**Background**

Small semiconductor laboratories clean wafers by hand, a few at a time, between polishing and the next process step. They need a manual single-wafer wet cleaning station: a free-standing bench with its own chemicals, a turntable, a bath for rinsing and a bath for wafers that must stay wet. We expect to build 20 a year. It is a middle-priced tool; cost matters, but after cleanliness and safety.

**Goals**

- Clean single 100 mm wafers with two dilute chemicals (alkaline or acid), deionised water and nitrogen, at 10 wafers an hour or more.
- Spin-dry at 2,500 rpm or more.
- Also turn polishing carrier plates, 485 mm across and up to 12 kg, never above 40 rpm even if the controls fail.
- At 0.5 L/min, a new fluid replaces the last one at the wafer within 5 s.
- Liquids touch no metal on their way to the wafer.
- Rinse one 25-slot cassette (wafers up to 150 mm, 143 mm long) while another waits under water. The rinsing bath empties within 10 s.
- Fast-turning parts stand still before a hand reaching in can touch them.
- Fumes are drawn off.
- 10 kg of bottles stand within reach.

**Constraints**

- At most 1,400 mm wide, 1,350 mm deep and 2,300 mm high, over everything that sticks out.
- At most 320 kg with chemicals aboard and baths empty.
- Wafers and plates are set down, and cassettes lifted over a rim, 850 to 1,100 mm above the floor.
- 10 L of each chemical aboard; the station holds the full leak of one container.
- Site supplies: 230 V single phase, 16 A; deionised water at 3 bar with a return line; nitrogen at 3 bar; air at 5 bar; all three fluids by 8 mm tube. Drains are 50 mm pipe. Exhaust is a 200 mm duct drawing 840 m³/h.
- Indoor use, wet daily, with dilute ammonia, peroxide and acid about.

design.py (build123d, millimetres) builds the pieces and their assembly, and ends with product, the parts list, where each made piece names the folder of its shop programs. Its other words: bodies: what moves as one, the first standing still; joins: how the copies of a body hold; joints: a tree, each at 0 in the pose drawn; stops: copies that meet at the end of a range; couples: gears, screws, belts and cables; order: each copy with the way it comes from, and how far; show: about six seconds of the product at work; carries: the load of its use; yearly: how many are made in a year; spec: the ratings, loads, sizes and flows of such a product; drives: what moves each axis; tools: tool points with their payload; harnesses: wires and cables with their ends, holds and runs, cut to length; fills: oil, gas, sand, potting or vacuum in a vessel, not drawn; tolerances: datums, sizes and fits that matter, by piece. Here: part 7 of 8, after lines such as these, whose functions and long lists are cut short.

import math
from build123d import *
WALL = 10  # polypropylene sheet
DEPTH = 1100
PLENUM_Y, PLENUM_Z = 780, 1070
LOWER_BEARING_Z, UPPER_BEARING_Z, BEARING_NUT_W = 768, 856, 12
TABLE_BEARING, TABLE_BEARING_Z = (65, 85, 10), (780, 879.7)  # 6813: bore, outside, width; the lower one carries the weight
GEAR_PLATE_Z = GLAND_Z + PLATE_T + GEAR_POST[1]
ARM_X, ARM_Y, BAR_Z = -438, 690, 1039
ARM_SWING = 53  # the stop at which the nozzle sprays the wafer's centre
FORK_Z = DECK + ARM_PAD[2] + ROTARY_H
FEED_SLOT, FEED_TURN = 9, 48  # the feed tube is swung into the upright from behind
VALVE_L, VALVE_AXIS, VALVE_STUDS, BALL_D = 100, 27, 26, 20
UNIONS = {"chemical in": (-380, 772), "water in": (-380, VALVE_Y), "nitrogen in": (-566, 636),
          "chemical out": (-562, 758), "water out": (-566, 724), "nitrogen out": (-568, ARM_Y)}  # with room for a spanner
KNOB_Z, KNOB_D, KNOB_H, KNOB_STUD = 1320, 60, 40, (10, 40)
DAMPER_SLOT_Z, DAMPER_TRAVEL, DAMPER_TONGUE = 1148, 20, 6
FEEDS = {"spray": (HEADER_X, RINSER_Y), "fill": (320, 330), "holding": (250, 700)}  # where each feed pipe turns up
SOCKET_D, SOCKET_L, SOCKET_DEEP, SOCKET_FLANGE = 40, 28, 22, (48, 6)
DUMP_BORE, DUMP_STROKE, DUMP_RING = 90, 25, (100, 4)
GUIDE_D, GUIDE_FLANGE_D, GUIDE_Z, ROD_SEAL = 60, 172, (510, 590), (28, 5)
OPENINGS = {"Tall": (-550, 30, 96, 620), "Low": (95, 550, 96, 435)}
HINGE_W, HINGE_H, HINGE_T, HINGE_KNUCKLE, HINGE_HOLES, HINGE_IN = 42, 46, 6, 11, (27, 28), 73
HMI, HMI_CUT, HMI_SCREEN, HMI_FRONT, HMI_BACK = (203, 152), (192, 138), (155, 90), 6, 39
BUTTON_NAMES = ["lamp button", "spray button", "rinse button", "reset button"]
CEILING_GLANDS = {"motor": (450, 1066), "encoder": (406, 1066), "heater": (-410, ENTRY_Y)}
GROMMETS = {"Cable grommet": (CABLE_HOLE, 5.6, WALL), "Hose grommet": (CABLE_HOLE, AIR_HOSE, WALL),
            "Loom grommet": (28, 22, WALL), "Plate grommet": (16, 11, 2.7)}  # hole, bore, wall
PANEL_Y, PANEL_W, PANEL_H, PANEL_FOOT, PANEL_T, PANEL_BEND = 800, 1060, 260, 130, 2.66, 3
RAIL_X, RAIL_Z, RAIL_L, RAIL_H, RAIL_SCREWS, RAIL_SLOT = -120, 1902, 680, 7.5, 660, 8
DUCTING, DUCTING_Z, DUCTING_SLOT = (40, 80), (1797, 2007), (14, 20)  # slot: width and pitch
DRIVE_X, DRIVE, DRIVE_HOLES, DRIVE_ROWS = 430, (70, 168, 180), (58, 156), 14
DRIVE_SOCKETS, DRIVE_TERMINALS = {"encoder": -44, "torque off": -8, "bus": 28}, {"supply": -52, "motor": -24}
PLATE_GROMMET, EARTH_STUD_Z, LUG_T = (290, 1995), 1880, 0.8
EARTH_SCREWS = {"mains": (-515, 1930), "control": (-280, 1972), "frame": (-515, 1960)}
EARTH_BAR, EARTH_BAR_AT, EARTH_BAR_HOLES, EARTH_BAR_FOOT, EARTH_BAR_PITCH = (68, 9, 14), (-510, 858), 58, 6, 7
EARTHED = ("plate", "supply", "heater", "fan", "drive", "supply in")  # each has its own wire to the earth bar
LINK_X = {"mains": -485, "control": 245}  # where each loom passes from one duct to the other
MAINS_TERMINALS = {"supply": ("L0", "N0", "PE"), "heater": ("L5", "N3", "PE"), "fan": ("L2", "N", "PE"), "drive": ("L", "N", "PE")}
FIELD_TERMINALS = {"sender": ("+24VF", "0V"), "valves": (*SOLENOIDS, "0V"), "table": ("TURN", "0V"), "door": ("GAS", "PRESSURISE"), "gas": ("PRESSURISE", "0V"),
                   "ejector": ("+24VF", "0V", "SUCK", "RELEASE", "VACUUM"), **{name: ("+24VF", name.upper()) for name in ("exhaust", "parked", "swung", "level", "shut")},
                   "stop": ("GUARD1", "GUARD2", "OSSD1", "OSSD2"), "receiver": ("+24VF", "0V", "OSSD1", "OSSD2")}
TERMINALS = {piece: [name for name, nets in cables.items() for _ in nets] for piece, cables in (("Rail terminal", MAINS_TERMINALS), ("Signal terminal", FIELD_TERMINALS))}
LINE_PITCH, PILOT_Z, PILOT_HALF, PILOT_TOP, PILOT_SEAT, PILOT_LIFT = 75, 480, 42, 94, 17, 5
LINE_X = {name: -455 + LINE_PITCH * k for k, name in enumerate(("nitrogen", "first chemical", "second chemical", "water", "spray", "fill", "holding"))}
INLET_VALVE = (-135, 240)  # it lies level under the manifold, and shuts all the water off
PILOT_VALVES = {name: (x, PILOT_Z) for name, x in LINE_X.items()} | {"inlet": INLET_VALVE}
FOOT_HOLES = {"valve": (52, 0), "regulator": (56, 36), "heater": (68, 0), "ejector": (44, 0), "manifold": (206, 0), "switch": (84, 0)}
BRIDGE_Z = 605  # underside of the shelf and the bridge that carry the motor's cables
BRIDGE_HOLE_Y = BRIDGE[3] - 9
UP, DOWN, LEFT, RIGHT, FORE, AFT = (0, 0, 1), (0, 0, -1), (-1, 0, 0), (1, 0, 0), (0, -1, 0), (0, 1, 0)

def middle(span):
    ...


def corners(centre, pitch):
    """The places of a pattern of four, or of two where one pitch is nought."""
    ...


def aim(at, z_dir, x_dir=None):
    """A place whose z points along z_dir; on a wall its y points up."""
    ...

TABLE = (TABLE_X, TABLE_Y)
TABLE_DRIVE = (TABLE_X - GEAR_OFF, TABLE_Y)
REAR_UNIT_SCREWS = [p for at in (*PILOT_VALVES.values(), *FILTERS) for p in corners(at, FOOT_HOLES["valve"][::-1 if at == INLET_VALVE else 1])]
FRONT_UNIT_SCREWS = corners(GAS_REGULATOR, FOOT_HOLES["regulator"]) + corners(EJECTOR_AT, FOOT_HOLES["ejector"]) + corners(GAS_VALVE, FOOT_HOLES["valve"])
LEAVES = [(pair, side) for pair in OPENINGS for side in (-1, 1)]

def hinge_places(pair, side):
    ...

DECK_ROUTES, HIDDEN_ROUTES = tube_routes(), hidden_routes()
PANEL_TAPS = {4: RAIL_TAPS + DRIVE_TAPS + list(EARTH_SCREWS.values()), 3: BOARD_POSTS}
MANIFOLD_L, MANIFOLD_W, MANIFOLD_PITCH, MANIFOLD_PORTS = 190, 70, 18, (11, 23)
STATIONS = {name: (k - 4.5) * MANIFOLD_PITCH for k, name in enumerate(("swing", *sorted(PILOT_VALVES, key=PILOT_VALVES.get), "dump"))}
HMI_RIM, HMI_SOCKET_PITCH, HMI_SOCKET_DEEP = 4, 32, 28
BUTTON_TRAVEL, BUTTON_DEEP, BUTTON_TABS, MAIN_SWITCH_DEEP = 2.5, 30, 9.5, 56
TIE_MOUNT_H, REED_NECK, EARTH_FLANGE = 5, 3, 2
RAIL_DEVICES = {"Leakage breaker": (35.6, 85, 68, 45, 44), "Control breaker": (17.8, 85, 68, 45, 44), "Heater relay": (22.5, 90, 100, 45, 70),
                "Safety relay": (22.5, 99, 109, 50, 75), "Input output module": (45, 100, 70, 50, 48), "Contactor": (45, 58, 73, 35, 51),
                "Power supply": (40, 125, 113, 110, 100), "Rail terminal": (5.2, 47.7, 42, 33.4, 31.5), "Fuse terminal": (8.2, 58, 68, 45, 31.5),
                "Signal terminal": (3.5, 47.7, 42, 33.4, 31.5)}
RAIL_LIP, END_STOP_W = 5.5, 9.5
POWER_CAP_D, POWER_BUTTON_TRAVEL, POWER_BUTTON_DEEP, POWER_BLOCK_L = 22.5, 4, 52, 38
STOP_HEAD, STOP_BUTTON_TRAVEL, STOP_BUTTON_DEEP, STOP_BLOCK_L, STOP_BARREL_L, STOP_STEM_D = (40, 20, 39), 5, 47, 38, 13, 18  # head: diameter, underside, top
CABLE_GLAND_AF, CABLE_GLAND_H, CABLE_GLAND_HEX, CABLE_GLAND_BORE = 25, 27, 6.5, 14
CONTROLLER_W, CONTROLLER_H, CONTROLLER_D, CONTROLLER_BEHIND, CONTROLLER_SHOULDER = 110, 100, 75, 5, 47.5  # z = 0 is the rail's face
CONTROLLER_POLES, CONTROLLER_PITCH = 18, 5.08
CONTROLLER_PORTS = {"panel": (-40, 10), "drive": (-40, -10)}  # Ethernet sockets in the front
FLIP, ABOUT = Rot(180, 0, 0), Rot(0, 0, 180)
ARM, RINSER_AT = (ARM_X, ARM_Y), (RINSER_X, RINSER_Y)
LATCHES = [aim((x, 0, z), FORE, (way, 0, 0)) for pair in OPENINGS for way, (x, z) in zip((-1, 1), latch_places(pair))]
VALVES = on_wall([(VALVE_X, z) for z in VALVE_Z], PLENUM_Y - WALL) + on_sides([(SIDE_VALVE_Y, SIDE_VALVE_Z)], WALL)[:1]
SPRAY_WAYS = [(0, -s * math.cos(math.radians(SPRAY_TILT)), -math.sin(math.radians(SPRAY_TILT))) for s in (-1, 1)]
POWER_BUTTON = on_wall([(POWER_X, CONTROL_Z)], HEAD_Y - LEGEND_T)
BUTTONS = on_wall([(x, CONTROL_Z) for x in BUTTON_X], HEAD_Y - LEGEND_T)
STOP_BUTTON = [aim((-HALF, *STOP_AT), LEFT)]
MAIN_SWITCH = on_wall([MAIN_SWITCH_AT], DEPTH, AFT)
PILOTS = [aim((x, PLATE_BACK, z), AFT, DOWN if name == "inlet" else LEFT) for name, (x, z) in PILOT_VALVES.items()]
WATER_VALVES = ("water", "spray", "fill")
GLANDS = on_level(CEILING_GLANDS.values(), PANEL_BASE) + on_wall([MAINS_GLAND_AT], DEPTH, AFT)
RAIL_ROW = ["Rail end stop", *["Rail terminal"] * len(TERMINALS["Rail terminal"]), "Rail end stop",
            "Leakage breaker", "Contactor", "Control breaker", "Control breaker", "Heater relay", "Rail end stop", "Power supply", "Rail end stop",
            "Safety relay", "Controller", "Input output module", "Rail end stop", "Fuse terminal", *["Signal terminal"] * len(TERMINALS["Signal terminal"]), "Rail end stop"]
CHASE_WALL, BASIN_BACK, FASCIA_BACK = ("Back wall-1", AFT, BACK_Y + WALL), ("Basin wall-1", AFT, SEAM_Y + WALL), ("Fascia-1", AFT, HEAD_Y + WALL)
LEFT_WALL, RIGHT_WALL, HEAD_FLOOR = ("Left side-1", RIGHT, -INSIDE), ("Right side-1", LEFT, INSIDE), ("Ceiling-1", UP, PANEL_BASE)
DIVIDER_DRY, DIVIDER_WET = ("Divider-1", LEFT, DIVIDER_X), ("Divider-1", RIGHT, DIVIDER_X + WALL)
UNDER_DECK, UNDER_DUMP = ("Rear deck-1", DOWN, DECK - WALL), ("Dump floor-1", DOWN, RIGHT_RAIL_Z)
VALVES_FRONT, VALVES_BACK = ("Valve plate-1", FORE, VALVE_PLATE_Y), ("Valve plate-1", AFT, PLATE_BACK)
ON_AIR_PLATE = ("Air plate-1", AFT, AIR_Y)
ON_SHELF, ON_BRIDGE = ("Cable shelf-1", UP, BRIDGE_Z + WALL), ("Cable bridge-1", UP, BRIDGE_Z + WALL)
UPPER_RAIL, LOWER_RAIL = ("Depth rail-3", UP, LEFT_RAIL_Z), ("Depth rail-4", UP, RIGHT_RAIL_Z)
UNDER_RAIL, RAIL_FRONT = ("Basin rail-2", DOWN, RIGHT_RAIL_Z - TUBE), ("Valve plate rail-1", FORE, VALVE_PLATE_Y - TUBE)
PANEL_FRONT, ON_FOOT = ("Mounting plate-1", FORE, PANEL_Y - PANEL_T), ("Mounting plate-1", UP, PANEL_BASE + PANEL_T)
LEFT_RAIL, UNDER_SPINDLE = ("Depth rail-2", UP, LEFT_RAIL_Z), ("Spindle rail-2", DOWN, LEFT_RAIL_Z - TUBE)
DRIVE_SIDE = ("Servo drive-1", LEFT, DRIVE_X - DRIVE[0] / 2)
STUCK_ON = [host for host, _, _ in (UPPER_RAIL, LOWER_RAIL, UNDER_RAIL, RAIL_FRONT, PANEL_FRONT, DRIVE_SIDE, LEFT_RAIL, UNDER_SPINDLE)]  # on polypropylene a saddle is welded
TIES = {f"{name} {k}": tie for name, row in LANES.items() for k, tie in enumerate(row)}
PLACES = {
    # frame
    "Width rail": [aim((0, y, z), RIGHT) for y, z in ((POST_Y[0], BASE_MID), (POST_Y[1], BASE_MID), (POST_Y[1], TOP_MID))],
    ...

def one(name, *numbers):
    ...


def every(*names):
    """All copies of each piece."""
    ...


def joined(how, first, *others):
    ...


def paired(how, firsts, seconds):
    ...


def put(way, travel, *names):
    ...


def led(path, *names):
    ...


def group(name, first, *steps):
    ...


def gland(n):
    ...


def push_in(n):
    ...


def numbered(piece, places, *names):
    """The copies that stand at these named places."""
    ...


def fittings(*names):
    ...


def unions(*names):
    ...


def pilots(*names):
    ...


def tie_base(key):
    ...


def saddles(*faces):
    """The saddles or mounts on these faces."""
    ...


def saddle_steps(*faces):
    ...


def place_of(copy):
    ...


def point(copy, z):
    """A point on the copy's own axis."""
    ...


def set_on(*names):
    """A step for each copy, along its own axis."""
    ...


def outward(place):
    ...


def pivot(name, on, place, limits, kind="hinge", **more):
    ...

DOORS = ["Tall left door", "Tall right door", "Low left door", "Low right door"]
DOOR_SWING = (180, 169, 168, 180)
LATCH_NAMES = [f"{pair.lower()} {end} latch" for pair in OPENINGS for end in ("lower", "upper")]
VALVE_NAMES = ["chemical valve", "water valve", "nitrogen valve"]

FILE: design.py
# Lines
#   Water, 3 bar: rear union, inlet valve, manifold, check valve, return union. From the manifold through a pilot valve each to the bar, the rinser's sprays and its floor,
#     and through the restrictor and a pilot valve to the holding tank. Every pilot valve shuts by its spring on a leak, a full basin, a stop, or loss of air or power.
#   Nitrogen, 3 bar: rear union, tee, filter, pilot valve, heater, to the bar. From the tee through the gas valve, the regulator (1.5 bar), the gas block and a vent valve onto each canister.
#     When the gas valve drops out, each vent valve lets its own canister down into the exhausted cupboard. Each lid has its own relief valve.
#   Chemical: from each canister's dip tube through its check valve and pilot valve, the tee and the filter to the bar. The two are ready mixed, and are used in turn.
#   The three lines to the bar pass their hand valves, then check valves, the mixing block and the swivel.
#   Exhaust: from the work room through the grille and the plenum's floor, and from the cupboard up the column, into the plenum and out at the rear collar.
TUBE_ENDS = {
    "Water inlet tube": unions("water") + pilots("inlet"),
    "Manifold feed tube": pilots("inlet") + fittings("water loop"),
    "Water loop tube": ["Check valve-6"] + unions("return"),
    **{f"Link tube-{n}": fittings(f"{name} branch") + pilots(name) for n, name in enumerate(WATER_VALVES, 1)},
    "Water riser tube": pilots("water") + unions("water in"),
    "Spray line tube": pilots("spray") + fittings("spray pipe"),
    "Fill line tube": pilots("fill") + fittings("fill pipe"),
    "Link tube-8": ["Flow restrictor"] + pilots("holding"),
    "Holding line tube": pilots("holding") + fittings("holding pipe"),
    "Nitrogen inlet tube": unions("nitrogen") + ["Tube tee-1"],
    "Nitrogen branch tube": ["Tube tee-1", "Line filter-1"],
    "Link tube-4": ["Line filter-1"] + pilots("nitrogen"),
    "Cold nitrogen tube": pilots("nitrogen") + ["Nitrogen heater"],
    "Warm nitrogen tube": ["Nitrogen heater"] + unions("nitrogen in"),
    "Gas valve tube": ["Tube tee-1", "Gas valve"],
    "Regulator feed tube": ["Gas valve"] + fittings("regulator in"),
    "Link tube-7": fittings("regulator out", "gas block"),
    "Link tube-5": pilots("first chemical") + ["Tube tee-2"],
    "Chemical branch tube": pilots("second chemical") + ["Tube tee-2"],
    "Link tube-6": ["Tube tee-2", "Line filter-2"],
    "Chemical riser tube": ["Line filter-2"] + unions("chemical in"),
    **{f"{name.capitalize()} {tube} tube": ends for n, name in enumerate(("chemical", "water", "nitrogen"), 1) for tube, ends in (
        ("supply", unions(f"{name} in") + fittings(f"{name} in")), ("delivery", fittings(f"{name} out") + unions(f"{name} out")), ("mixing", unions(f"{name} out") + one("Check valve", n)))},
    "Bar feed tube": ["Swivel rotor"] + fittings("bar"),
}

SIDES = ("Left side", "Right side")
CLIPPED = [f"{name}-{RAIL_ROW[:k + 1].count(name)}" for k, name in enumerate(RAIL_ROW) if name != "Controller"]  # it clips on too, but is slid on here
JOINS = [
    # frame, TIG
    *joined("weld", "Width rail-1", "Base rail", "Depth rail-1", "Bay post-1", "Bay post-2", "Short post", *one("Castor pad", 1, 3)),
    *joined("weld", "Width rail-2", "Base rail", "Depth rail-1", "Bay post-3", "Rear post", *one("Castor pad", 2, 4)),
    *joined("weld", "Width rail-3", "Rear post", "Head rail"),
    *paired("weld", ["Castor pad"], one("Base rail", 1, 1, 3, 3)),
    *joined("weld", "Depth rail-2", "Bay post-1", "Rear post-1", "Spindle rail", "Valve plate rail"),
    *joined("weld", "Depth rail-3", "Bay post-2", "Bay post-3", "Spindle rail", "Valve plate rail"),
    *joined("weld", "Depth rail-4", "Bay post-2", "Bay post-3", "Basin rail"),
    *joined("weld", "Depth rail-5", "Short post", "Rear post-2", "Basin rail"),
    *paired("weld", ["Mount tab"], one("Spindle rail", 1, 2, 1, 2)),
    *paired("press", ["Tube plug"], ["Bay post", "Head rail"]),
    # polypropylene, hot gas
    *joined("weld", "Floor", *SIDES, "Valve plate", "Bund side", "Bund end"),
    *joined("weld", "Bund side", "Valve plate", "Bund end"),
    *joined("weld", "Back wall", "Fill pipe", "Holding pipe", "Air plate", "Tube comb"),
    *joined("weld", "Basin wall", "Mixer shelf"),
    *joined("weld", "Cable shelf", "Valve plate"),
    *joined("weld", "Gusset-3", "Cable shelf", "Valve plate"),
    *joined("weld", "Cable bridge", "Valve plate", "Back wall", "Tube comb"),
    *joined("weld", "Back wall", *SIDES, "Divider", "Dump floor", "Rear deck", "Column side", "Plenum floor", "Shelf", "Ceiling", "Exhaust duct", "Feed pipe", "Switch pad", "Splash wall"),
    *joined("weld", "Front panel", *SIDES, "Divider", "Dump floor", "Basin floor", "Door stop", "Door switch pad-1"),
    *joined("weld", "Tall left door", "Door switch pad-2"),
    *joined("weld", "Divider", "Dump floor", "Basin floor", "Basin wall", "Rear deck", "Deck bearer", "Cover bearer", "Level bracket", "Splash wall"),
    *joined("weld", "Left side", "Basin floor", "Basin wall", "Rear deck", "Deck bearer", "Column front", "Shelf", "Ceiling", "Fascia", "Roof", "Rear panel"),
    *joined("weld", "Right side", "Dump floor", "Cover bearer", "Plenum front", "Plenum floor", "Shelf", "Ceiling", "Fascia", "Roof", "Rear panel"),
    *joined("weld", "Basin floor", "Basin wall", "Standpipe", "Basin downpipe"),
    *joined("weld", "Rear deck", "Basin wall", "Column front", "Column side", "Arm pad"),
    *joined("weld", "Dump floor", "Guide ring", "Dump downpipe", "Rinser side", "Holding tank side"),
    *joined("weld", "Plenum front", "Column front", "Plenum floor", "Shelf", *one("Gusset", 1, 2), "Grille strip"),
    *joined("weld", "Column side", "Column front", "Plenum floor"),
    *joined("weld", "Shelf", "Shelf lip", *one("Gusset", 1, 2)),
    *joined("weld", "Ceiling", "Column front", "Column side", "Fascia", "Lamp cleat"),
    *joined("weld", "Roof", "Fascia", "Rear panel"),
    *joined("weld", "Rear panel", "Ceiling", "Exhaust duct", "Basin drain pipe", "Dump drain pipe"),
    *joined("weld", "Grille", "Damper rail"),
    *joined("weld", "Damper", "Damper boss"),
    *joined("weld", "Tall right door", "Tall meeting strip"),
    *joined("weld", "Low right door", "Low meeting strip"),
    *joined("weld", "Rinser floor", "Rinser side", "Rinser weir", "Grid rib", "Fill riser"),
    *joined("weld", "Rinser side", "Rinser weir", "Rinse spray pipe"),
    *joined("weld", "Holding tank floor", "Holding tank side", "Holding tank weir", "Holding tank back", "Holding riser", "Drain socket"),
    *joined("weld", "Holding tank side", "Holding tank weir", "Holding tank back"),
    *joined("weld", "Tray floor", "Tray side", "Tray end"),
    *joined("weld", "Tray side", "Tray end"),
    *joined("weld", "Table", "Locating block"),
    *joined("weld", "Fork base", "Fork upright"),
    # pipes, socket fusion
    *joined("weld", "Drain elbow-1", "Basin downpipe", "Basin drain pipe"),
    *joined("weld", "Drain elbow-2", "Dump downpipe", "Dump drain pipe"),
    *paired("weld", ["Inlet bush"], ["Feed pipe", "Fill pipe", "Holding pipe"]),
    *paired("weld", ["Rinse spray pipe"] * 2 + ["Header pipe"], ["Pipe plug"] + one("Pipe elbow", 1, 2, 1, 2)),
    *joined("weld", "Pipe tee", "Header pipe", "Riser pipe"),
    *paired("weld", one("Pipe elbow", 3, 4, 5) * 2, ["Feed pipe", "Fill pipe", "Holding pipe", "Riser pipe", "Fill riser", "Holding riser"]),
    # spindle
    *joined("press", "Spindle shaft", "Bearing inner ring"),
    *joined("press", "Table quill", "Table bearing outer ring"),
    *joined("press", "Hub", "Hub seal"),
    *joined("press", "Vacuum gland", "Vacuum seal"),
    *joined("press", "Chuck", "Drive pin", "Centring pin"),
    *joined("weld", "Chuck", "Pin plug"),
    *joined("clamp", "Coupling", "Spindle shaft", "Spin motor shaft"),
    *joined("rests", "Chuck", "Spindle shaft"),  # the O-ring grips it, and the vacuum draws it onto the shoulder
    # compression fittings: a nut squeezes a ferrule onto the tube, and can be undone
    *[join for tube, ends in TUBE_ENDS.items() for join in joined("crimp", tube, *ends)],
    # what lifts out
    *joined("rests", "Deck panel", "Deck bearer"),
    *joined("rests", "Tank cover", "Cover bearer"),
    *joined("rests", "Tray floor", "Floor"),
    *joined("rests", "Canister", "Tray floor"),
    *paired("rests", ["Leak probe"], ["Tray floor", "Floor"]),
    # electrics
    *joined("clamp", "Touch panel clip", "Touch panel housing"),
    *joined("glue", "Touch panel housing", "Touch panel bezel", "Touch panel screen"),  # sold as one unit
    *paired("glue", ["Curtain window", "Curtain end cap"], one("Curtain bar", 1, 2, 1, 1, 2, 2)),  # sold as one unit
    *[[tie_base(key), host, "glue" if host in STUCK_ON else "weld"] for key, (host, _) in TIES.items()],
    *joined("weld", "Earth stud", "Rear post-1"),
    *paired("snap", ["Duct lid"], ["Wiring duct"]),
    *paired("snap", ["Reed switch"], ["Air table body"] * 2 + ["Dump cylinder body"]),
    *[[copy, "DIN rail-1", "snap"] for copy in CLIPPED],
    *joined("snap", "Filter fan", "Electrics cover"),
    *joined("snap", "Outlet filter", "Electrics cover"),
]

JOINTS = [
    pivot("spin", "cabinet", Pos(*TABLE, UPPER_BEARING_Z), None),
    pivot("table", "cabinet", Pos(*TABLE, TABLE_BEARING_Z[1]), None),
    pivot("table motor", "cabinet", Pos(*TABLE_DRIVE, GEAR_PLATE_Z), None),
    pivot("swing", "cabinet", aim((*ARM, FORK_Z), DOWN), (0, ARM_SWING)),  # between the air table's stop screws
    pivot("dump", "cabinet", aim((*RINSER_AT, GUIDE_Z[0]), DOWN), (0, DUMP_STROKE), "slide"),
    *[pivot(f"{name} feed", "cabinet", place * Pos(0, 0, PILOT_SEAT), (0, PILOT_LIFT), "slide") for name, place in zip(PILOT_VALVES, PILOTS)],
    pivot("stopper", "cabinet", PLACES["Stopper pipe"][0], (0, SOCKET_DEEP - 3), "slide", comes_out=True),  # guided as far as the lead-ins, and free to turn
    pivot("damper", "cabinet", aim((0, PLENUM_Y + WALL, KNOB_Z), RIGHT), (0, DAMPER_TRAVEL), "slide", after={"damper knob": 180}, holds_by=every("Damper knob", "Grille")),
    pivot("damper knob", "damper", PLACES["Damper knob"][0], (0, 5040), "screw", pitch=1.5, comes_out=True),
    *[pivot(name.lower(), "cabinet", aim((hinge_places(pair, side)[0][0], -HINGE_T, middle(OPENINGS[pair])[1]), (0, 0, side)), (0, DOOR_SWING[k]), holds_by="hand",
            after={**{latch: 90 for latch in LATCH_NAMES if latch.startswith(pair.lower())}, **({DOORS[k - 1].lower(): 60} if side > 0 else {})})
      for k, (name, (pair, side)) in enumerate(zip(DOORS, LEAVES))],
    *[pivot(name, DOORS[k - k % 2].lower(), LATCHES[k], (0, 90), holds_by=[f"Latch rotor-{k + 1}", f"Latch cup-{k + 1}"]) for k, name in enumerate(LATCH_NAMES)],
    *[pivot(name, "cabinet", VALVES[k] * Pos(0, 0, VALVE_AXIS), (0, 90), holds_by=[f"Hand valve handle-{k + 1}", f"Hand valve body-{k + 1}"]) for k, name in enumerate(VALVE_NAMES)],
    *[pivot(name, "cabinet", BUTTONS[k] * FLIP, (0, BUTTON_TRAVEL), "slide") for k, name in enumerate(BUTTON_NAMES)],
    pivot("power button", "cabinet", POWER_BUTTON[0] * FLIP, (0, POWER_BUTTON_TRAVEL), "slide"),
    pivot("stop button", "cabinet", STOP_BUTTON[0] * FLIP, (0, STOP_BUTTON_TRAVEL), "slide"),  # it latches, and a twist frees it
    pivot("main switch", "cabinet", MAIN_SWITCH[0], (0, 90), holds_by=every("Main switch knob", "Main switch body")),
]

FRAME_STEPS = [
    {"put": ["Width rail-1"]},
    put(AFT, 50, "Base rail", "Depth rail-1"),
    put(AFT, 50, "Width rail-2"),
    put(UP, 50, "Castor pad"),
    put(UP, 50, "Rear post", "Bay post", "Short post"),
    put(LEFT, 60, "Depth rail-2"),
    put(RIGHT, 60, "Depth rail-5"),
    put(UP, 1400, "Depth rail-4"),
    put(UP, 1400, "Depth rail-3"),
    put(UP, 1500, "Spindle rail", "Valve plate rail", "Basin rail"),
    put(UP, 1400, "Mount tab", "Width rail-3"),
    put(UP, 60, "Head rail"),
    led([(0, 0, 30), (0, -1200, 0)], *one("Tube plug", 1, 2, 3)),
    put(FORE, 350, *one("Tube plug", 4, 5)),
    *[put(DOWN, 60, f"Castor body-{n}", f"Castor wheel-{n}", f"Castor foot-{n}") for n in range(1, 5)],
    put(DOWN, 100, "Castor screw"),
    put(LEFT, 1250, "Floor"),
    led([(0, 0, 40), (0, 0, 10)], *one("Frame screw", *range(1, 7))),
    *[put(UP, 1400, f"Mount stud plate-{n}", f"Mount rubber-{n}", f"Mount nut plate-{n}") for n in range(1, 5)],
    put(UP, 1400, "Spindle plate"),
    put(UP, 1400, "Mount screw", *saddles(UPPER_RAIL, LEFT_RAIL)),
    group("valve plate", ["Valve plate"], *saddle_steps(VALVES_FRONT, VALVES_BACK)),
    led([(0, 15, 0), (0, 0, 2000)], "@valve plate"),
    put(UP, 2000, "Bund side"),
    put(AFT, 100, "Bund end"),
    put(AFT, 320, *one("Frame screw", 7, 8)),
    led([(0, 0, -30), (0, -700, 0)], *saddles(UNDER_RAIL, UNDER_SPINDLE)),
    led([(0, 0, 30), (100, 0, 0), (0, 400, 0)], *saddles(LOWER_RAIL)),
    led([(0, -30, 0), (0, 0, 1400)], *saddles(RAIL_FRONT)),
    group("cable shelf", ["Cable shelf"], put(DOWN, 30, "Gusset-3"), *saddle_steps(ON_SHELF)),
    put(FORE, 820, "@cable shelf"),
    group("cable bridge", ["Cable bridge"], *saddle_steps(ON_BRIDGE)),
    led([(0, 20, 0), (-1050, 0, 0)], "@cable bridge"),
    put(FORE, 1100, "Earth stud"),
]

BASIN_STEPS = [
    group("left side", ["Left side"], *saddle_steps(LEFT_WALL)),
    put(LEFT, 50, "@left side"),
    put(RIGHT, 50, "Right side"),
    group("back", ["Back wall"], put(AFT, 30, "Switch pad", "Air plate", *saddles(CHASE_WALL)), *saddle_steps(ON_AIR_PLATE)),
    led([(0, 0, 20), (0, -950, 0)], "@back"),
    put(AFT, 250, "Tube comb"),
    group("dump basin", ["Dump floor"], put(DOWN, 60, "Guide ring", "Dump downpipe", *saddles(UNDER_DUMP)), put(LEFT, 30, "Divider"),
          put(RIGHT, 400, "Level bracket", *saddles(DIVIDER_WET)), put(LEFT, 30, "Cable grommet-8", *saddles(DIVIDER_DRY))),
    led([(0, 0, 400), (0, -900, 0)], "@dump basin"),
    group("basin", ["Basin floor"], put(UP, 40, "Standpipe"), put(DOWN, 40, "Basin downpipe"), put(AFT, 30, "Basin wall"), *saddle_steps(BASIN_BACK)),
    led([(0, 0, 340), (0, -700, 0)], "@basin"),
    put(AFT, 500, "Mixer shelf"),
    group("front", ["Front panel"], put(AFT, 30, "Door stop", "Door switch pad-1")),
    put(FORE, 50, "@front"),
    led([(0, 0, 150), (0, -900, 0)], "Deck bearer"),
    group("rear deck", ["Rear deck"], *saddle_steps(UNDER_DECK), put(UP, 30, "Cable grommet-7", "Hose grommet"), put(UP, 50, *unions(*UNIONS))),
    led([(0, 0, 100), (0, -900, 0)], "@rear deck"),
    put(UP, 1200, "Arm pad"),
    led([(0, 0, -30), (0, 600, 0)], "Drain elbow"),
    put(AFT, 600, "Basin drain pipe", "Dump drain pipe"),
]

TANK_STEPS = [
    put(UP, 1500, "Level switch"),
    group("header", ["Pipe tee"], put(FORE, 30, "Header pipe-1"), put(AFT, 30, "Header pipe-2"), put(FORE, 30, "Pipe elbow-1"), put(AFT, 30, "Pipe elbow-2"),
          put(DOWN, 30, "Riser pipe")),
    *[step for n, name in enumerate(("Feed pipe", "Fill pipe", "Holding pipe"), 1) for step in (
        group(name.lower(), [name], put(FORE, 30, f"Pipe elbow-{n + 2}"), put(AFT, 30, f"Inlet bush-{n}")), led([(0, -60, 0), (0, 0, 400), (0, -900, 0)], f"@{name.lower()}"))],
    group("rinser", ["Rinser floor"], put(UP, 30, "Grid rib"), put(DOWN, 30, "Fill riser"), put(FORE, 30, "Rinser weir-1"), put(AFT, 30, "Rinser weir-2"),
          put(LEFT, 30, "Rinser side-1"), put(RIGHT, 30, "Rinser side-2"), put(UP, 260, "Cassette grid"), put(UP, 260, "Grid screw"),
          put(RIGHT, 300, "Rinse spray pipe"), put(LEFT, 30, "Pipe plug"),
          *[led([tuple(12 * v for v in way), (0, 0, 80)], *one("Spray nozzle", *range(first, first + 4))) for way, first in zip(SPRAY_WAYS, (2, 6))],
          put(RIGHT, 40, "@header")),
    led([(0, 0, 420), (0, -450, 0)], "@rinser"),
    group("holding tank", ["Holding tank floor"], put(DOWN, 30, "Holding riser", "Drain socket"), put(UP, 30, "Socket O-ring"),
          put(FORE, 30, "Holding tank weir"), put(AFT, 30, "Holding tank back"), put(LEFT, 30, "Holding tank side-1"), put(RIGHT, 30, "Holding tank side-2")),
    led([(0, 0, 420), (0, -800, 0)], "@holding tank"),
    group("dump drive", ["Dump cylinder body", "Dump cylinder rod"], put(UP, 30, "Dump stem"), put(AFT, 30, *push_in(2)), put(AFT, 30, *push_in(3))),
    group("dump valve", ["Stem guide"], put(UP, 80, "Stem seal", "Guide O-ring"), put(DOWN, 170, "@dump drive"), put(DOWN, 110, "Cylinder screw"),
          put(UP, 40, "Dump plug"), put(UP, 30, "Dump O-ring")),
    led([(0, 0, -250), (0, -400, 0)], "@dump valve"),
    led([(0, 0, -150), (0, -400, 0)], *every("Wide washer")[8:]),
    led([(0, 0, -150), (0, -400, 0)], "Guide screw"),
    led([(-30, 0, 0), (0, 0, -120), (0, -400, 0)], "Reed switch-3"),
    led([(0, 0, 300), (0, -600, 0)], "Stopper pipe"),
    led([(0, 0, 150), (0, -900, 0)], "Cover bearer"),
    put(UP, 1200, "Splash wall"),
]

HOOD_STEPS = [
    led([(0, 0, 70), (0, -900, 0)], "Column side"),
    led([(0, 0, 70), (0, -900, 0)], "Column front"),
    put(FORE, 900, "Plenum floor"),
    group("plenum", ["Plenum front"], put(AFT, 30, "Grille strip")),
    put(FORE, 850, "@plenum"),
    put(FORE, 900, "Shelf"),
    put(FORE, 800, *one("Gusset", 1, 2)),
    put(FORE, 600, "Shelf lip"),
    put(AFT, 250, "Exhaust duct"),
    put(FORE, 1100, "Ceiling"),
    put(UP, 320, "Lamp cleat", *saddles(HEAD_FLOOR)),
    led([(-30, 0, 0), (0, -700, 0)], *saddles(RIGHT_WALL)),
    group("fascia", ["Fascia"], *saddle_steps(FASCIA_BACK)),
    put(FORE, 330, "@fascia"),
    put(AFT, 100, "Rear panel"),
    put(AFT, 80, *one("Frame screw", *range(9, 17))),
    group("electrics", ["Mounting plate"], put(AFT, 150, "DIN rail", "Wiring duct", "Servo drive", "Plate grommet", "Small toothed washer"), put(AFT, 200, "Plate screw"),
          led([(RAIL_L / 2 + CONTROLLER_W / 2 - 10, 0, 0), (0, 200, 0)], "Controller"), *[put(AFT, 200, *CLIPPED[k::2]) for k in range(2)],
          put(AFT, 200, "Board standoff"), put(AFT, 200, "Leak detector board"), put(AFT, 200, "Board screw"), put(UP, 280, "Earth bar"), put(UP, 280, "Earth bar screw"),
          *saddle_steps(PANEL_FRONT), led([(-10, 0, 10), (0, 200, 0)], *saddles(ON_FOOT, DRIVE_SIDE))),
    put(UP, 320, "@electrics"),
    *[led([(0, 0, 30), (0, 1020 - y, 0), (0, 0, 290)], *gland(n)) for n, (_, y) in enumerate(CEILING_GLANDS.values(), 1)],
    put(UP, 320, "Lamp seal", "Loom grommet", *one("Cable grommet", 5, 6)),
    put(UP, 320, "Diffuser"),
    put(UP, 320, "Lamp panel"),
    put(UP, 320, "Head screw"),
    put(UP, 30, "Roof"),
]

SPINDLE_STEPS = [
    group("rotor", ["Spindle shaft"], put(DOWN, 200, "Bearing inner ring-2", "Bearing outer ring-2"), put(DOWN, 200, "Bearing spacer"),
          put(DOWN, 110, "Bearing inner ring-1", "Bearing outer ring-1"), put(DOWN, 100, "Bearing nut")),
    group("gland", ["Vacuum gland"], put(DOWN, 40, "Vacuum seal-1"), put(UP, 40, "Vacuum seal-2")),
    group("quill", ["Table quill"], *[put(way, 60, f"Table bearing inner ring-{n}", f"Table bearing outer ring-{n}") for n, way in ((1, DOWN), (2, UP))]),
    group("spindle", ["Spindle housing"], put(DOWN, 140, "Wave washer"), put(DOWN, 220, "@rotor"), put(DOWN, 100, "@gland"),
          put(DOWN, 40, "Coupling"), put(RIGHT, 80, "Coupling screw"), put(DOWN, 100, "Motor lantern"), put(UP, 270, "Housing screw"), put(DOWN, 80, "Spin motor case", "Spin motor shaft"),
          put(DOWN, 170, "Motor screw"), put(UP, 200, "@quill"), put(UP, 120, "Spindle cap"), put(UP, 120, "Cap screw"), put(RIGHT, 100, "Lantern plug"), put(AFT, 60, *push_in(1))),
    led([(0, 0, -360), (0, -500, 0)], "@spindle"),
    led([(0, 0, -260), (0, -500, 0)], "Lantern screw"),
    group("table drive", ["Gear plate"], put(DOWN, 30, "Gear post"), put(DOWN, 60, "Table motor case", "Table motor shaft"), put(UP, 40, "Gearmotor screw"),
          put(UP, 40, "Drive gear"), put(outward(place_of("Gear set screw-1")), 100, "Gear set screw"), put(UP, 40, "Gear guard"), put(UP, 50, "Gear guard screw")),
    led([(-140, 0, 0), (0, 0, -330), (0, -500, 0)], "@table drive"),
    led([(0, 0, -260), (0, -500, 0)], "Gear post screw"),
    led([(0, 0, 100), (0, -650, 0)], "Deck panel"),
    led([(0, 0, 30), (0, -900, 0)], "Tank cover"),
    group("hub", ["Hub"], put(UP, 50, "Hub seal")),
    led([(0, 0, 100), (0, -470, 0)], "@hub"),
    led([(0, 0, 80), (0, -450, 0)], "Bonded seal"),
    led([(0, 0, 80), (0, -450, 0)], "Hub screw"),
    group("table", ["Table"], put(UP, 30, "Locating block")),
    led([(0, 0, 80), (0, -650, 0)], "@table"),
    led([(0, 0, 80), (0, -450, 0)], *one("Wide washer", 1, 2, 3, 4)),
    led([(0, 0, 80), (0, -450, 0)], "Table screw", "Nose O-ring"),
    group("chuck", ["Chuck"], put(LEFT, 80, "Drive pin"), *set_on("Pin plug"), put(UP, 30, "Centring pin")),
    led([(0, 0, 60), (0, -450, 0)], "@chuck"),
]

WORK_ROOM_STEPS = [
    group("damper plate", ["Damper"], put(AFT, 30, "Damper boss")),
    group("grille", ["Grille"], put(AFT, 30, "Damper rail"), led([(0, 0, 8), (0, 30, 0)], "@damper plate"), put(FORE, 60, "Damper knob")),
    put(FORE, 850, "@grille"),
    put(FORE, 850, "Grille screw", *one("Cable grommet", 1, 2)),
    put(AFT, 100, *one("Cable grommet", 3, 4)),
    group("fork", ["Fork base"], put(UP, 30, "Fork upright")),
    group("bar", ["Spray bar"], put(LEFT, 30, *fittings("bar"))),
    group("arm", ["Air table body", "Air table rotor"], put(LEFT, 30, "Throttle elbow"), put(UP, 80, "Air table screw"), put(AFT, 30, *one("Reed switch", 1, 2))),
    led([(0, 0, 120), (0, -800, 0)], "@arm"),
    led([(0, 0, 40), (0, -800, 0)], "@fork"),
    led([(0, 0, 130), (0, -800, 0)], *one("Wide washer", 5, 6, 7, 8)),
    led([(0, 0, 130), (0, -800, 0)], "Fork screw"),
    led([(0, 0, 130), (0, -800, 0)], "Bar feed tube") | {"turn": {"at": [*ARM, BAR_Z], "axis": list(DOWN), "angle": FEED_TURN}},
    led([(140, 0, 0), (0, -800, 0)], "@bar"),
    led([(0, 0, 30), (0, -800, 0)], "Bar set screw"),
    led([(0, 0, -15), (0, -800, 0)], "Seat plug", "Spray nozzle-1"),
    *[step for k, place in enumerate(VALVES) for step in (
        group(VALVE_NAMES[k], [f"Hand valve body-{k + 1}", f"Hand valve handle-{k + 1}"], *set_on(*one("Tube fitting", 2 * k + 1, 2 * k + 2)),
              put(outward(place * FLIP), 30, f"Valve pad-{k + 1}"), put(outward(place * FLIP), 30, *one("Valve screw", 2 * k + 1, 2 * k + 2))),
        led([[30 * v for v in outward(place)], (0, -800, 0)], f"@{VALVE_NAMES[k]}"),
        led([[110 * v for v in outward(place)], (0, -800, 0)], *one("Pad screw", *range(4 * k + 1, 4 * k + 5))))],
    group("mixer", ["Mixing block"], put(UP, 30, "Swivel body", "Swivel rotor"), *set_on(*one("Check valve", 1, 2, 3))),
    led([(0, 0, -40), (100, 0, 0), (0, 0, 20), (0, 500, 0)], "@mixer"),
    led([(0, 0, -250), (0, -800, 0)], "Mixer screw"),
    {"put": every(*[name for name in DECK_ROUTES if name != "Bar feed tube"]), "in_place": "threaded"},
    *[led([(45 * way, 0, 0), (0, -600, 0)], *names) for n, way in ((1, 1), (2, -1)) for names in (
        [f"Curtain bar-{n}", f"Curtain window-{n}", *one("Curtain end cap", 2 * n - 1, 2 * n)], one("Curtain screw", 2 * n - 1, 2 * n),
        one("Curtain cover", n), one("Curtain cover screw", 2 * n - 1, 2 * n))],
]

INLET_SCREWS = numbered("Unit screw", FRONT_UNIT_SCREWS + REAR_UNIT_SCREWS, *corners(INLET_VALVE, FOOT_HOLES["valve"][::-1]))
FITTING_STEPS = [
    put(FORE, 400, "Touch panel housing", "Touch panel bezel", "Touch panel screen"),
    *[led([(20 * way, 0, 0), (0, 60, 0), (0, 0, 250)], *one("Touch panel clip", n, n + 1)) for n, way in ((1, -1), (3, 1))],
    put(FORE, 350, "Left legend plate", "Right legend plate"),
    put(FORE, 400, "Power button barrel", "Power button cap"),
    *[put(FORE, 400, f"Push button body-{n}", f"Push button cap-{n}") for n in range(1, 5)],
    led([(0, 70, 0), (0, 0, 250)], "Push button nut", "Power button nut"),
    led([(0, 70, 0), (0, 0, 250)], "Power button blocks"),
    put(LEFT, 70, "Stop button barrel", "Stop button head"),
    *[led([(110, 0, 0), (0, -70, 0), (0, 0, -300), (0, -200, 0)], name) for name in ("Stop button nut", "Stop button contacts")],
    *[led([(0, 40, 0), (0, 0, -100), (0, -120, 0)], *names) for names in (["Door switch"], one("Door switch screw", 1, 2))],
    put(AFT, 130, "Main switch body", "Main switch knob"),
    led([(0, -60, 0), (140, 0, 0), (0, 150, 0)], "Control nut"),
    led([(0, -30, 0), (140, 0, 0), (0, 200, 0)], "Main switch contacts"),
    put(AFT, 110, *gland(len(GLANDS))),
    *[led([(0, -40, 0), (210, 0, 0), (0, 200, 0)], name) for name in ("Large toothed washer", "Earth nut")],
    led([(0, 8, 0), (0, 0, 18), (80, 0, 0), (0, 300, 0)], "Duct lid-1"),
    led([(0, 45, 0), (0, 0, -45), (50, 0, 0), (0, 300, 0)], "Duct lid-2"),
    put(AFT, 110, *one("Bulkhead union", *range(7, 11))),
    put(AFT, 250, *fittings(*[f"{name} pipe" for name in FEEDS][1:])),
    led([(0, 30, 0), (-100, 0, 0), (0, 250, 0)], *fittings("spray pipe")),
    led([(0, 80, 0), (0, 0, -200), (0, 200, 0)], "Hose barb-1"),
    led([(0, 0, 250), (0, 250, 0)], "Leak probe-2"),
    group("nitrogen regulator", ["Nitrogen regulator"], *set_on(*fittings("regulator in", "regulator out"))),
    group("gas block", ["Gas block"], *set_on(*fittings("gas block"), "Relief valve-1", "Vent valve"), put(LEFT, 30, "Link tube-7"), put(LEFT, 30, "@nitrogen regulator")),
    *[led([(0, -60, 0), (0, 0, -200), (0, -800, 0)], name) for name in ("@gas block", "Vacuum ejector")],
    put(FORE, 850, "Gas valve"),
    led([(0, -120, 0), (0, 0, -200), (0, -750, 0)], *every("Unit screw")[:len(FRONT_UNIT_SCREWS) - 2], *one("Block screw", 3, 4)),
    put(FORE, 850, *numbered("Unit screw", FRONT_UNIT_SCREWS, *FRONT_UNIT_SCREWS[-2:])),
    group("water manifold", ["Water manifold"], *set_on(*fittings(*[f"{name} branch" for name in WATER_VALVES], "water loop"), "Check valve-6", "Flow restrictor", "Port plug"),
          put(UP, 30, *one("Link tube", 1, 2, 3, 8))),
    group("air regulator", ["Filter regulator"], *set_on(*fittings("air in", "air out"))),
    led([(0, 30, 0), (0, 0, 20), (0, 350, 0)], "@water manifold"),
    put(AFT, 250, "@air regulator"),
    group("nitrogen filter", ["Line filter-1"], put(UP, 30, "Link tube-4")),
    put(AFT, 380, "@nitrogen filter"),
    group("chemical filter", ["Line filter-2"], put(DOWN, 30, "Link tube-6"), put(DOWN, 30, "Tube tee-2"), put(DOWN, 30, "Link tube-5")),
    led([(0, 30, 0), (0, 0, -150), (0, 300, 0)], "@chemical filter"),
    *[led([(0, 0, -15 if name == "first chemical" else 15), (0, 380, 0)], f"Pilot valve-{n}", f"Pilot valve stem-{n}")  # each is pushed onto its link
      for n, name in enumerate(LINE_X, 1)],
    led([(0, 130, 0), (0, 0, 110), (0, 250, 0)], *pilots("inlet"), f"Pilot valve stem-{len(PILOTS)}"),
    group("solenoids", ["Solenoid manifold"], *set_on("Silencer")),
    put(AFT, 250, "@solenoids"),
    put(AFT, 380, "Exhaust switch", *one("Block screw", 1, 2)),
    *[led([(0, 15, 0), (0, 0, 45), (0, 45, 0), (40, 0, 0), (0, 320, 0)], name) for name in ("Heater standoff", "Heat shield", "Nitrogen heater")],
    led([(0, 110, 0), (20, 0, 0), (0, 220, 0)], "Heater screw"),
    put(AFT, 330, *[screw for screw in every("Unit screw")[len(FRONT_UNIT_SCREWS):] if screw not in INLET_SCREWS]),
    led([(0, 130, 0), (0, 0, 110), (0, 200, 0)], *INLET_SCREWS),
    led([(0, 120, 0), (0, 0, 130), (0, 200, 0)], "Tube tee-1"),
    {"put": every(*HIDDEN_ROUTES), "in_place": "threaded"},
    group("tray", ["Tray floor"], put(UP, 60, "Tray side"), put(UP, 60, "Tray end")),
    led([(0, 0, 10), (0, -820, 0)], "@tray"),
    led([(0, 0, 70), (0, -820, 0)], "Leak probe-1"),
    *[step for n in (1, 2) for step in (
        group(f"canister {n}", [f"Canister-{n}"], *set_on(f"Check valve-{n + 3}", f"Relief valve-{n + 1}")), led([(0, 0, 50), (0, -400, 0)], f"@canister {n}"))],
]

CLOSING_STEPS = [
    # tongues and screws are reached through the service opening
    *[led([(0, clear, 0), (-60, 0, 0), (0, 0, 380 - place.position.Z), (0, 65, 0), (350 - place.position.X, 0, 0), (0, DEPTH, 0)], f"{name}-{n}")
      for n, place in enumerate(LATCHES, 1) for name, clear in (("Latch tongue", 2.7), ("Latch screw", 10))],
    put(UP, 30, "Roof hatch"),
    put(AFT, 80, "Service cover", "Electrics cover"),
    put(UP, 30, *every("Cover screw")[:8]),
    put(AFT, 150, *every("Cover screw")[8:], "Filter fan", "Outlet filter"),
]


def door_steps(k):
    pair, side = LEAVES[k]
    twos, latches = (2 * k + 1, 2 * k + 2), (k + 1, k + 2)
    catch = [put(AFT, 30, f"{pair} meeting strip")] if side > 0 else [
        *[put(FORE, 40, f"Latch cup-{n}", f"Latch rotor-{n}") for n in latches], put(AFT, 30, *one("Latch nut", *latches))]
    magnet = set_on("Door switch pad-2", "Door magnet", *one("Door switch screw", 3, 4)) * (k == 0)
    return [
        group(DOORS[k].lower(), [DOORS[k]], *catch, *magnet, put(FORE, 30, f"Door handle-{k + 1}"), put(AFT, 40, *one("Handle screw", *twos)),
              *[put(FORE, 60, f"Hinge fixed leaf-{n}", f"Hinge door leaf-{n}") for n in twos], put(FORE, 60, *one("Hinge screw", *range(4 * k + 1, 4 * k + 5)))),
        put(FORE, 80, f"@{DOORS[k].lower()}"),
        put(FORE, 60, *one("Hinge screw", *range(4 * k + 17, 4 * k + 21))),
    ]


# Supplies
#   230 V 16 A by a cable 3 x 2.5 through the rear gland (L0, N0), main switch (L1, N1), leakage breaker C16 (L, N).
#   Earth goes to the earth bar, and from there by a wire each to the mounting plate and the frame's stud, the power supply, the drive and its motor, the heater and the fan.
#   The power supply's second 0 V terminal is bonded to the mounting plate.
#   24 V 5 A from the power supply (+24V); fused 2 A for the sensors (+24VF); through the safety relay for the valves, the table motor and the contactor (+24VS).
#   Air 5 bar from the rear union through the filter-regulator to the solenoid manifold and the ejector.
# Loads
#   Spin motor 1 kW: servo drive (L, N) with quick stop and safe torque off; 4 x 1.5 screened and an encoder cable, down the chase.
#   Table motor 12 W and its brake, which the same two wires lift: an output of the module (TURN); 2 x 0.5.
#   Nitrogen heater 500 W: contactor (L3, N3), breaker C4 (L4), heater relay (L5), its own thermostat and thermal fuse; 3 x 1.5, down the chase.
#   Filter fan 19 W and power supply: breaker C4 (L2); 3 x 0.75 with a plug. Lamp 30 W: a controller output, which the lamp button toggles.
#   Twelve solenoids 1 W (eight pilot valves, two each for swing and dump): outputs of the module; 14 x 0.25. Ejector: controller outputs; 5 x 0.25.
#   Gas valve 2 W: an output of the module (GAS) in series with the door switch (PRESSURISE), so that opening the cupboard vents the canisters; 2 x 0.34 each.
# Inputs
#   Light curtain (OSSD) and stop button in series, two channels (GUARD) to the safety relay; the reset button restarts it through the contactor's mirror contact.
#   Reed switches, vacuum switch, level switch, exhaust switch, buttons: controller inputs. Two leak probes: leak detector board, whose outputs are on while dry.
# A stop, category 1
#   +24VS drops at once: the drive keeps its supply and brakes the chuck from 3000 rpm in 0.1 s, the table's brake closes, the feeds shut, the canisters vent, the heater is cut off,
#   and the closed-centre valves hold the arm and the dump valve where they are. The delayed contacts take the torque off (STO) 0.5 s later. The vacuum stays on.

DATA_BEND = 25
PIPED = "Water riser tube-1"  # most lines are laid once the valve plate is piped

THREADED = {"fitted_in_place": True}  # the plug or the ferrules go on once the cable is drawn in


def lane(name, d, **more):
    """The ties of a lane in their order, round a line of that diameter."""
    places = {key: place * Pos(0, 0, TIE_MOUNT_H + d / 2) for key, (_, place) in TIES.items() if key.rpartition(" ")[0] == name}
    return {key: {"tie": tie_base(key), "at": list(place.position), "along": list(place.x_axis.direction), **more} for key, place in places.items()}


def finger(end, d):
    """The tie on that finger of the lower duct which is nearest to a terminal."""
    x = RAIL_X + round((end["at"][0] - RAIL_X) / DUCTING_SLOT[1]) * DUCTING_SLOT[1]
    return {"finger": {"tie": "Wiring duct-1", "at": [x, PANEL_Y + DUCTING[1] - 12, DUCTING_Z[0] + (DUCTING[0] + d) / 2 + 2], "along": list(AFT)}}


def bridge_hole(x):
    return {"bridge": {"by": "Cable bridge-1", "at": [x, BRIDGE_HOLE_Y, BRIDGE_Z + WALL / 2], "along": list(UP)}}


def mouth(copy, at, way=UP, by="fitting", **more):
    """The end of a line, at a point of the piece and leaving it that way."""
    place = place_of(copy) * aim(at, way)
    return {"on": copy, "by": by, "at": list(place.position), "out": outward(place), **more}


def through(copy):
    """The hold in a grommet or a gland."""
    piece = copy.rpartition("-")[0]
    return {"by": copy, "at": point(copy, -GROMMETS[piece][2] / 2 if piece in GROMMETS else CABLE_GLAND_H / 2), "along": outward(place_of(copy))}


def socket(copy, at, way, by, row=RIGHT, **more):
    return mouth(copy, at, way, by, row=outward(place_of(copy) * aim(at, row)), **more)


def poles(copy, at, way, nets, pitch, by="ferrule", row=RIGHT):
    """Single wire ends in a row about a point of the piece; each pin is named for its net."""
    steps = [Vector(at) + Vector(row) * (k - (len(nets) - 1) / 2) * pitch for k in range(len(nets))]
    return socket(copy, at, way, by, row, pins={net: list((place_of(copy) * Pos(step)).position) for net, step in zip(nets, steps)})


def clamps(copy, side, *nets):
    """The wire entries of a unit on the rail: above it for side 1, below it for -1."""
    if copy == "Controller-1":
        return poles(copy, (0, side * CONTROLLER_H / 2, CONTROLLER_D / 2), (0, side, 0), nets, CONTROLLER_PITCH, row=LEFT)
    width, height, _, _, shoulder = RAIL_DEVICES[copy.rpartition("-")[0]]
    return poles(copy, (0, side * height / 2, RAIL_LIP + 0.55 * shoulder), (0, side, 0), nets, width / len(nets), row=LEFT)


def terminals(name, side=-1):
    piece = next(piece for piece, names in TERMINALS.items() if name in names)
    (width, height, _, _, shoulder), nets = RAIL_DEVICES[piece], (MAINS_TERMINALS | FIELD_TERMINALS)[name]
    return poles(f"{piece}-{TERMINALS[piece].index(name) + 1}", ((1 - len(nets)) * width / 2, side * height / 2, RAIL_LIP + 0.55 * shoulder), (0, side, 0), nets, width, row=LEFT) | THREADED


def earth_lug(name, way):
    return socket(*numbered("Plate screw", PANEL_TAPS[4], EARTH_SCREWS[name]), (0, 0, -LUG_T), way, "ring M4", UP)


def drive_socket(name, by):
    return socket("Servo drive-1", (DRIVE_ROWS, DRIVE_SOCKETS[name], DRIVE[2]), UP, by, AFT, **THREADED)


def drive_terminals(name, nets):
    return poles("Servo drive-1", (-DRIVE_ROWS, DRIVE_TERMINALS[name], DRIVE[2] - 5), UP, nets, 7.5, row=AFT)


def controller_port(name, way):
    """An angled plug, whose cable leaves toward a duct."""
    return socket("Controller-1", (*CONTROLLER_PORTS[name], CONTROLLER_D - CONTROLLER_BEHIND), UP, "RJ45", exit=list(way))


def panel_socket(k, by):
    return socket("Touch panel housing-1", (k * HMI_SOCKET_PITCH, (1 - HMI_CUT[1]) / 2, -HMI_SOCKET_DEEP), FORE, by, **THREADED)


def station(name, port=1):
    return mouth("Solenoid manifold-1", (STATIONS[name], MANIFOLD_W / 2, MANIFOLD_PORTS[port]), AFT)


def free_length(name, holds, start, end):
    """From the cut list, by the hold or end that the stretch leads to; else a smooth curve from hold to hold."""
    listed = CUT_LIST.get(name, {})
    if end in listed or start not in holds or end not in holds:
        return listed.get(end, 0)
    points, ways = ([Vector(holds[hold][key]) for hold in (start, end)] for key in ("at", "along"))
    return math.ceil(1.005 * Spline(*points, tangents=[way * math.copysign(1, way.dot(points[1] - points[0])) for way in ways]).length)


def harness(name, ends, holds, runs, after=PIPED, **more):
    laid = []
    for run in runs:
        run = run if isinstance(run, dict) else {"via": run}
        via, points = run["via"][:1], []
        for stop in run["via"][1:]:
            via, points = (via + [free_length(name, holds, via[-1], stop), *points, stop], []) if isinstance(stop, str) else (via, points + [stop])
        laid.append(run | {"via": via})
    return {"name": name, "after": after, "ends": ends, "holds": holds, "runs": laid, **more}


def hose(name, kind, d, start, end, holds=None, way=None, **more):
    return harness(name, {"start": start, "end": end}, holds or {}, [["start", *(way or holds or ()), "end"]], cables=[{"kind": kind, "d": d, "from": "start", "to": "end"}], **more)


def amps(net, beside=None):
    """In a cable, the return carries no more than the cores beside it."""
    load = next((load for load, nets in LOADS.items() if net in nets), 0.05)
    return min(load, round(sum(amps(core) for core in beside if core != net), 2)) if beside and net in RETURNS else load


def cable(kind, d, start, end, nets, start_pins=None, end_pins=None):
    """A pin is named for its net, unless the pins of a plug are given."""
    colours = {3: ("brown", "blue", "green-yellow"), 4: ("brown", "black", "grey", "green-yellow")}[len(nets)] if "PE" in nets else CORE_COLOURS
    return {"kind": kind, "d": d, "from": start, "to": end,
            "cores": [[net, a, b, colour, amps(net, nets)] for net, a, b, colour in zip(nets, start_pins or nets, end_pins or nets, colours)]}


def single_cable(name, kind, d, start, end, holds, way=None, nets=None, **more):
    pins = [None if "pins" in there else PLUG_PINS for there in (start, end)]
    return harness(name, {"start": start, "end": end}, holds, [["start", *(way or holds), "end"]], cables=[cable(kind, d, "start", "end", nets or list(end["pins"]), *pins)], **more)


def wire_size(net, *pins):
    """A 24 V wire that lies beside the mains in a duct is insulated as they are."""
    size = next((size for size, nets in WIRE_SIZES.items() if net in nets), "0.5 mm2 blue")
    return f"{size} 600 V" if any(pin.partition(".")[0] in BESIDE_MAINS for pin in pins) else size


def chained(ends, plugs):
    """A wire from pin to pin of each net, in the order of the ends; two wires at a pin share a twin ferrule."""
    pins = {}
    for name, end in ends.items():
        for net, pin in zip(plugs[name], PLUG_PINS) if name in plugs else zip(*[end.get("pins", ())] * 2):
            pins.setdefault(net, []).append(f"{name}.{pin}")
    return [[net, a, b, wire_size(net, a, b), amps(net)] for net, there in pins.items() for a, b in zip(there, there[1:])]


def ducted(loom, y, bend, lower, upper):
    """Holds and runs of a loom that lies in both ducts; it leaves them by the slot nearest to each end."""
    link, (_, pitch) = LINK_X[loom], DUCTING_SLOT
    holds, runs = {"link": {"at": [link, y, RAIL_Z], "along": list(UP)}}, []
    for n, (level, z, ends) in enumerate(zip(("lower", "upper"), DUCTING_Z, (lower, upper)), 1):
        slots = {name: (end["at"][0] - RAIL_X) // pitch * pitch + pitch / 2 + RAIL_X for name, end in ends.items()}
        last = f"{level} duct"
        holds[last] = {"at": [RAIL_X + math.copysign(RAIL_L / 2, link), y, z], "along": list(RIGHT)}
        runs.append({"via": ["link", last], "cover": "spiral"})
        for slot in sorted(set(slots.values()), key=lambda x: abs(x - link)):
            names = [name for name in ends if slots[name] == slot]
            turn = f"{names[0]} slot"
            holds[turn] = {"at": [slot + math.copysign(DATA_BEND if ends[names[0]]["by"] == "RJ45" else bend, link), y, z], "along": list(RIGHT)}
            runs += [{"via": [last, turn], "in": f"Wiring duct-{n}", "cover": "ties"}, *[[turn, name] for name in names]]
            last = turn
    return holds, runs


def mains_loom():
    lower = {"leakage out": clamps("Leakage breaker-1", -1, "L", "N"), "contactor out": CONTACTOR_POLES[-1, "mains"], "control out": clamps("Control breaker-1", -1, "L2"),
             "heater out": clamps("Control breaker-2", -1, "L4"), "relay in": clamps("Heater relay-1", -1, "L4", "L5"), "supply in": clamps("Power supply-1", -1, "PE", "N", "L2")}
    upper = {**{name: terminals(name, 1) for name in MAINS_TERMINALS}, "leakage in": clamps("Leakage breaker-1", 1, "L1", "N1"), "contactor in": CONTACTOR_POLES[1, "mains"],
             "control in": clamps("Control breaker-1", 1, "L"), "heater in": clamps("Control breaker-2", 1, "L3")}
    ends = {"plate": earth_lug("mains", FORE), "bond": earth_lug("frame", RIGHT), **upper, **lower,
            "switch": poles("Main switch contacts-1", (0, 0, -MAIN_SWITCH_DEEP), DOWN, ("L0", "L1", "N0", "N1"), 9),
            "frame": socket("Earth stud-1", (0, 0, EARTH_FLANGE), RIGHT, "ring M6", UP),
            "earth": poles("Earth bar-1", (0, 0, EARTH_BAR[2]), UP, PLUG_PINS[:len(EARTHED)], EARTH_BAR_PITCH)}
    holds, runs = ducted("mains", PANEL_Y + 26, 14, lower, upper)
    holds |= (wall := lane("mains", 10.5))
    runs += [["link", "plate"], ["link", "earth"], {"via": ["link", *wall, "switch"], "cover": "sleeve"}, ["mains 0", "bond"], ["mains 1", "frame"]]
    # a rail terminal stands at the end of its chain, and so takes one wire
    chain = ("supply", "switch", "leakage in", "drive", "leakage out", "contactor in", "control in", "supply in", "control out", "fan",
             "contactor out", "heater in", "heater out", "relay in", "heater")
    live = [wire for wire in chained({name: ends[name] for name in chain}, {}) if wire[0] != "PE"]
    earths = [(f"earth.{pin}", f"{name}.{'PE' if name in chain else 1}") for pin, name in zip(PLUG_PINS, EARTHED)] + [("bond.1", "frame.1")]
    return harness("Mains loom", ends, holds, runs, "Earth nut-1", wires=live + [["PE", a, b, wire_size("PE"), 0] for a, b in earths])
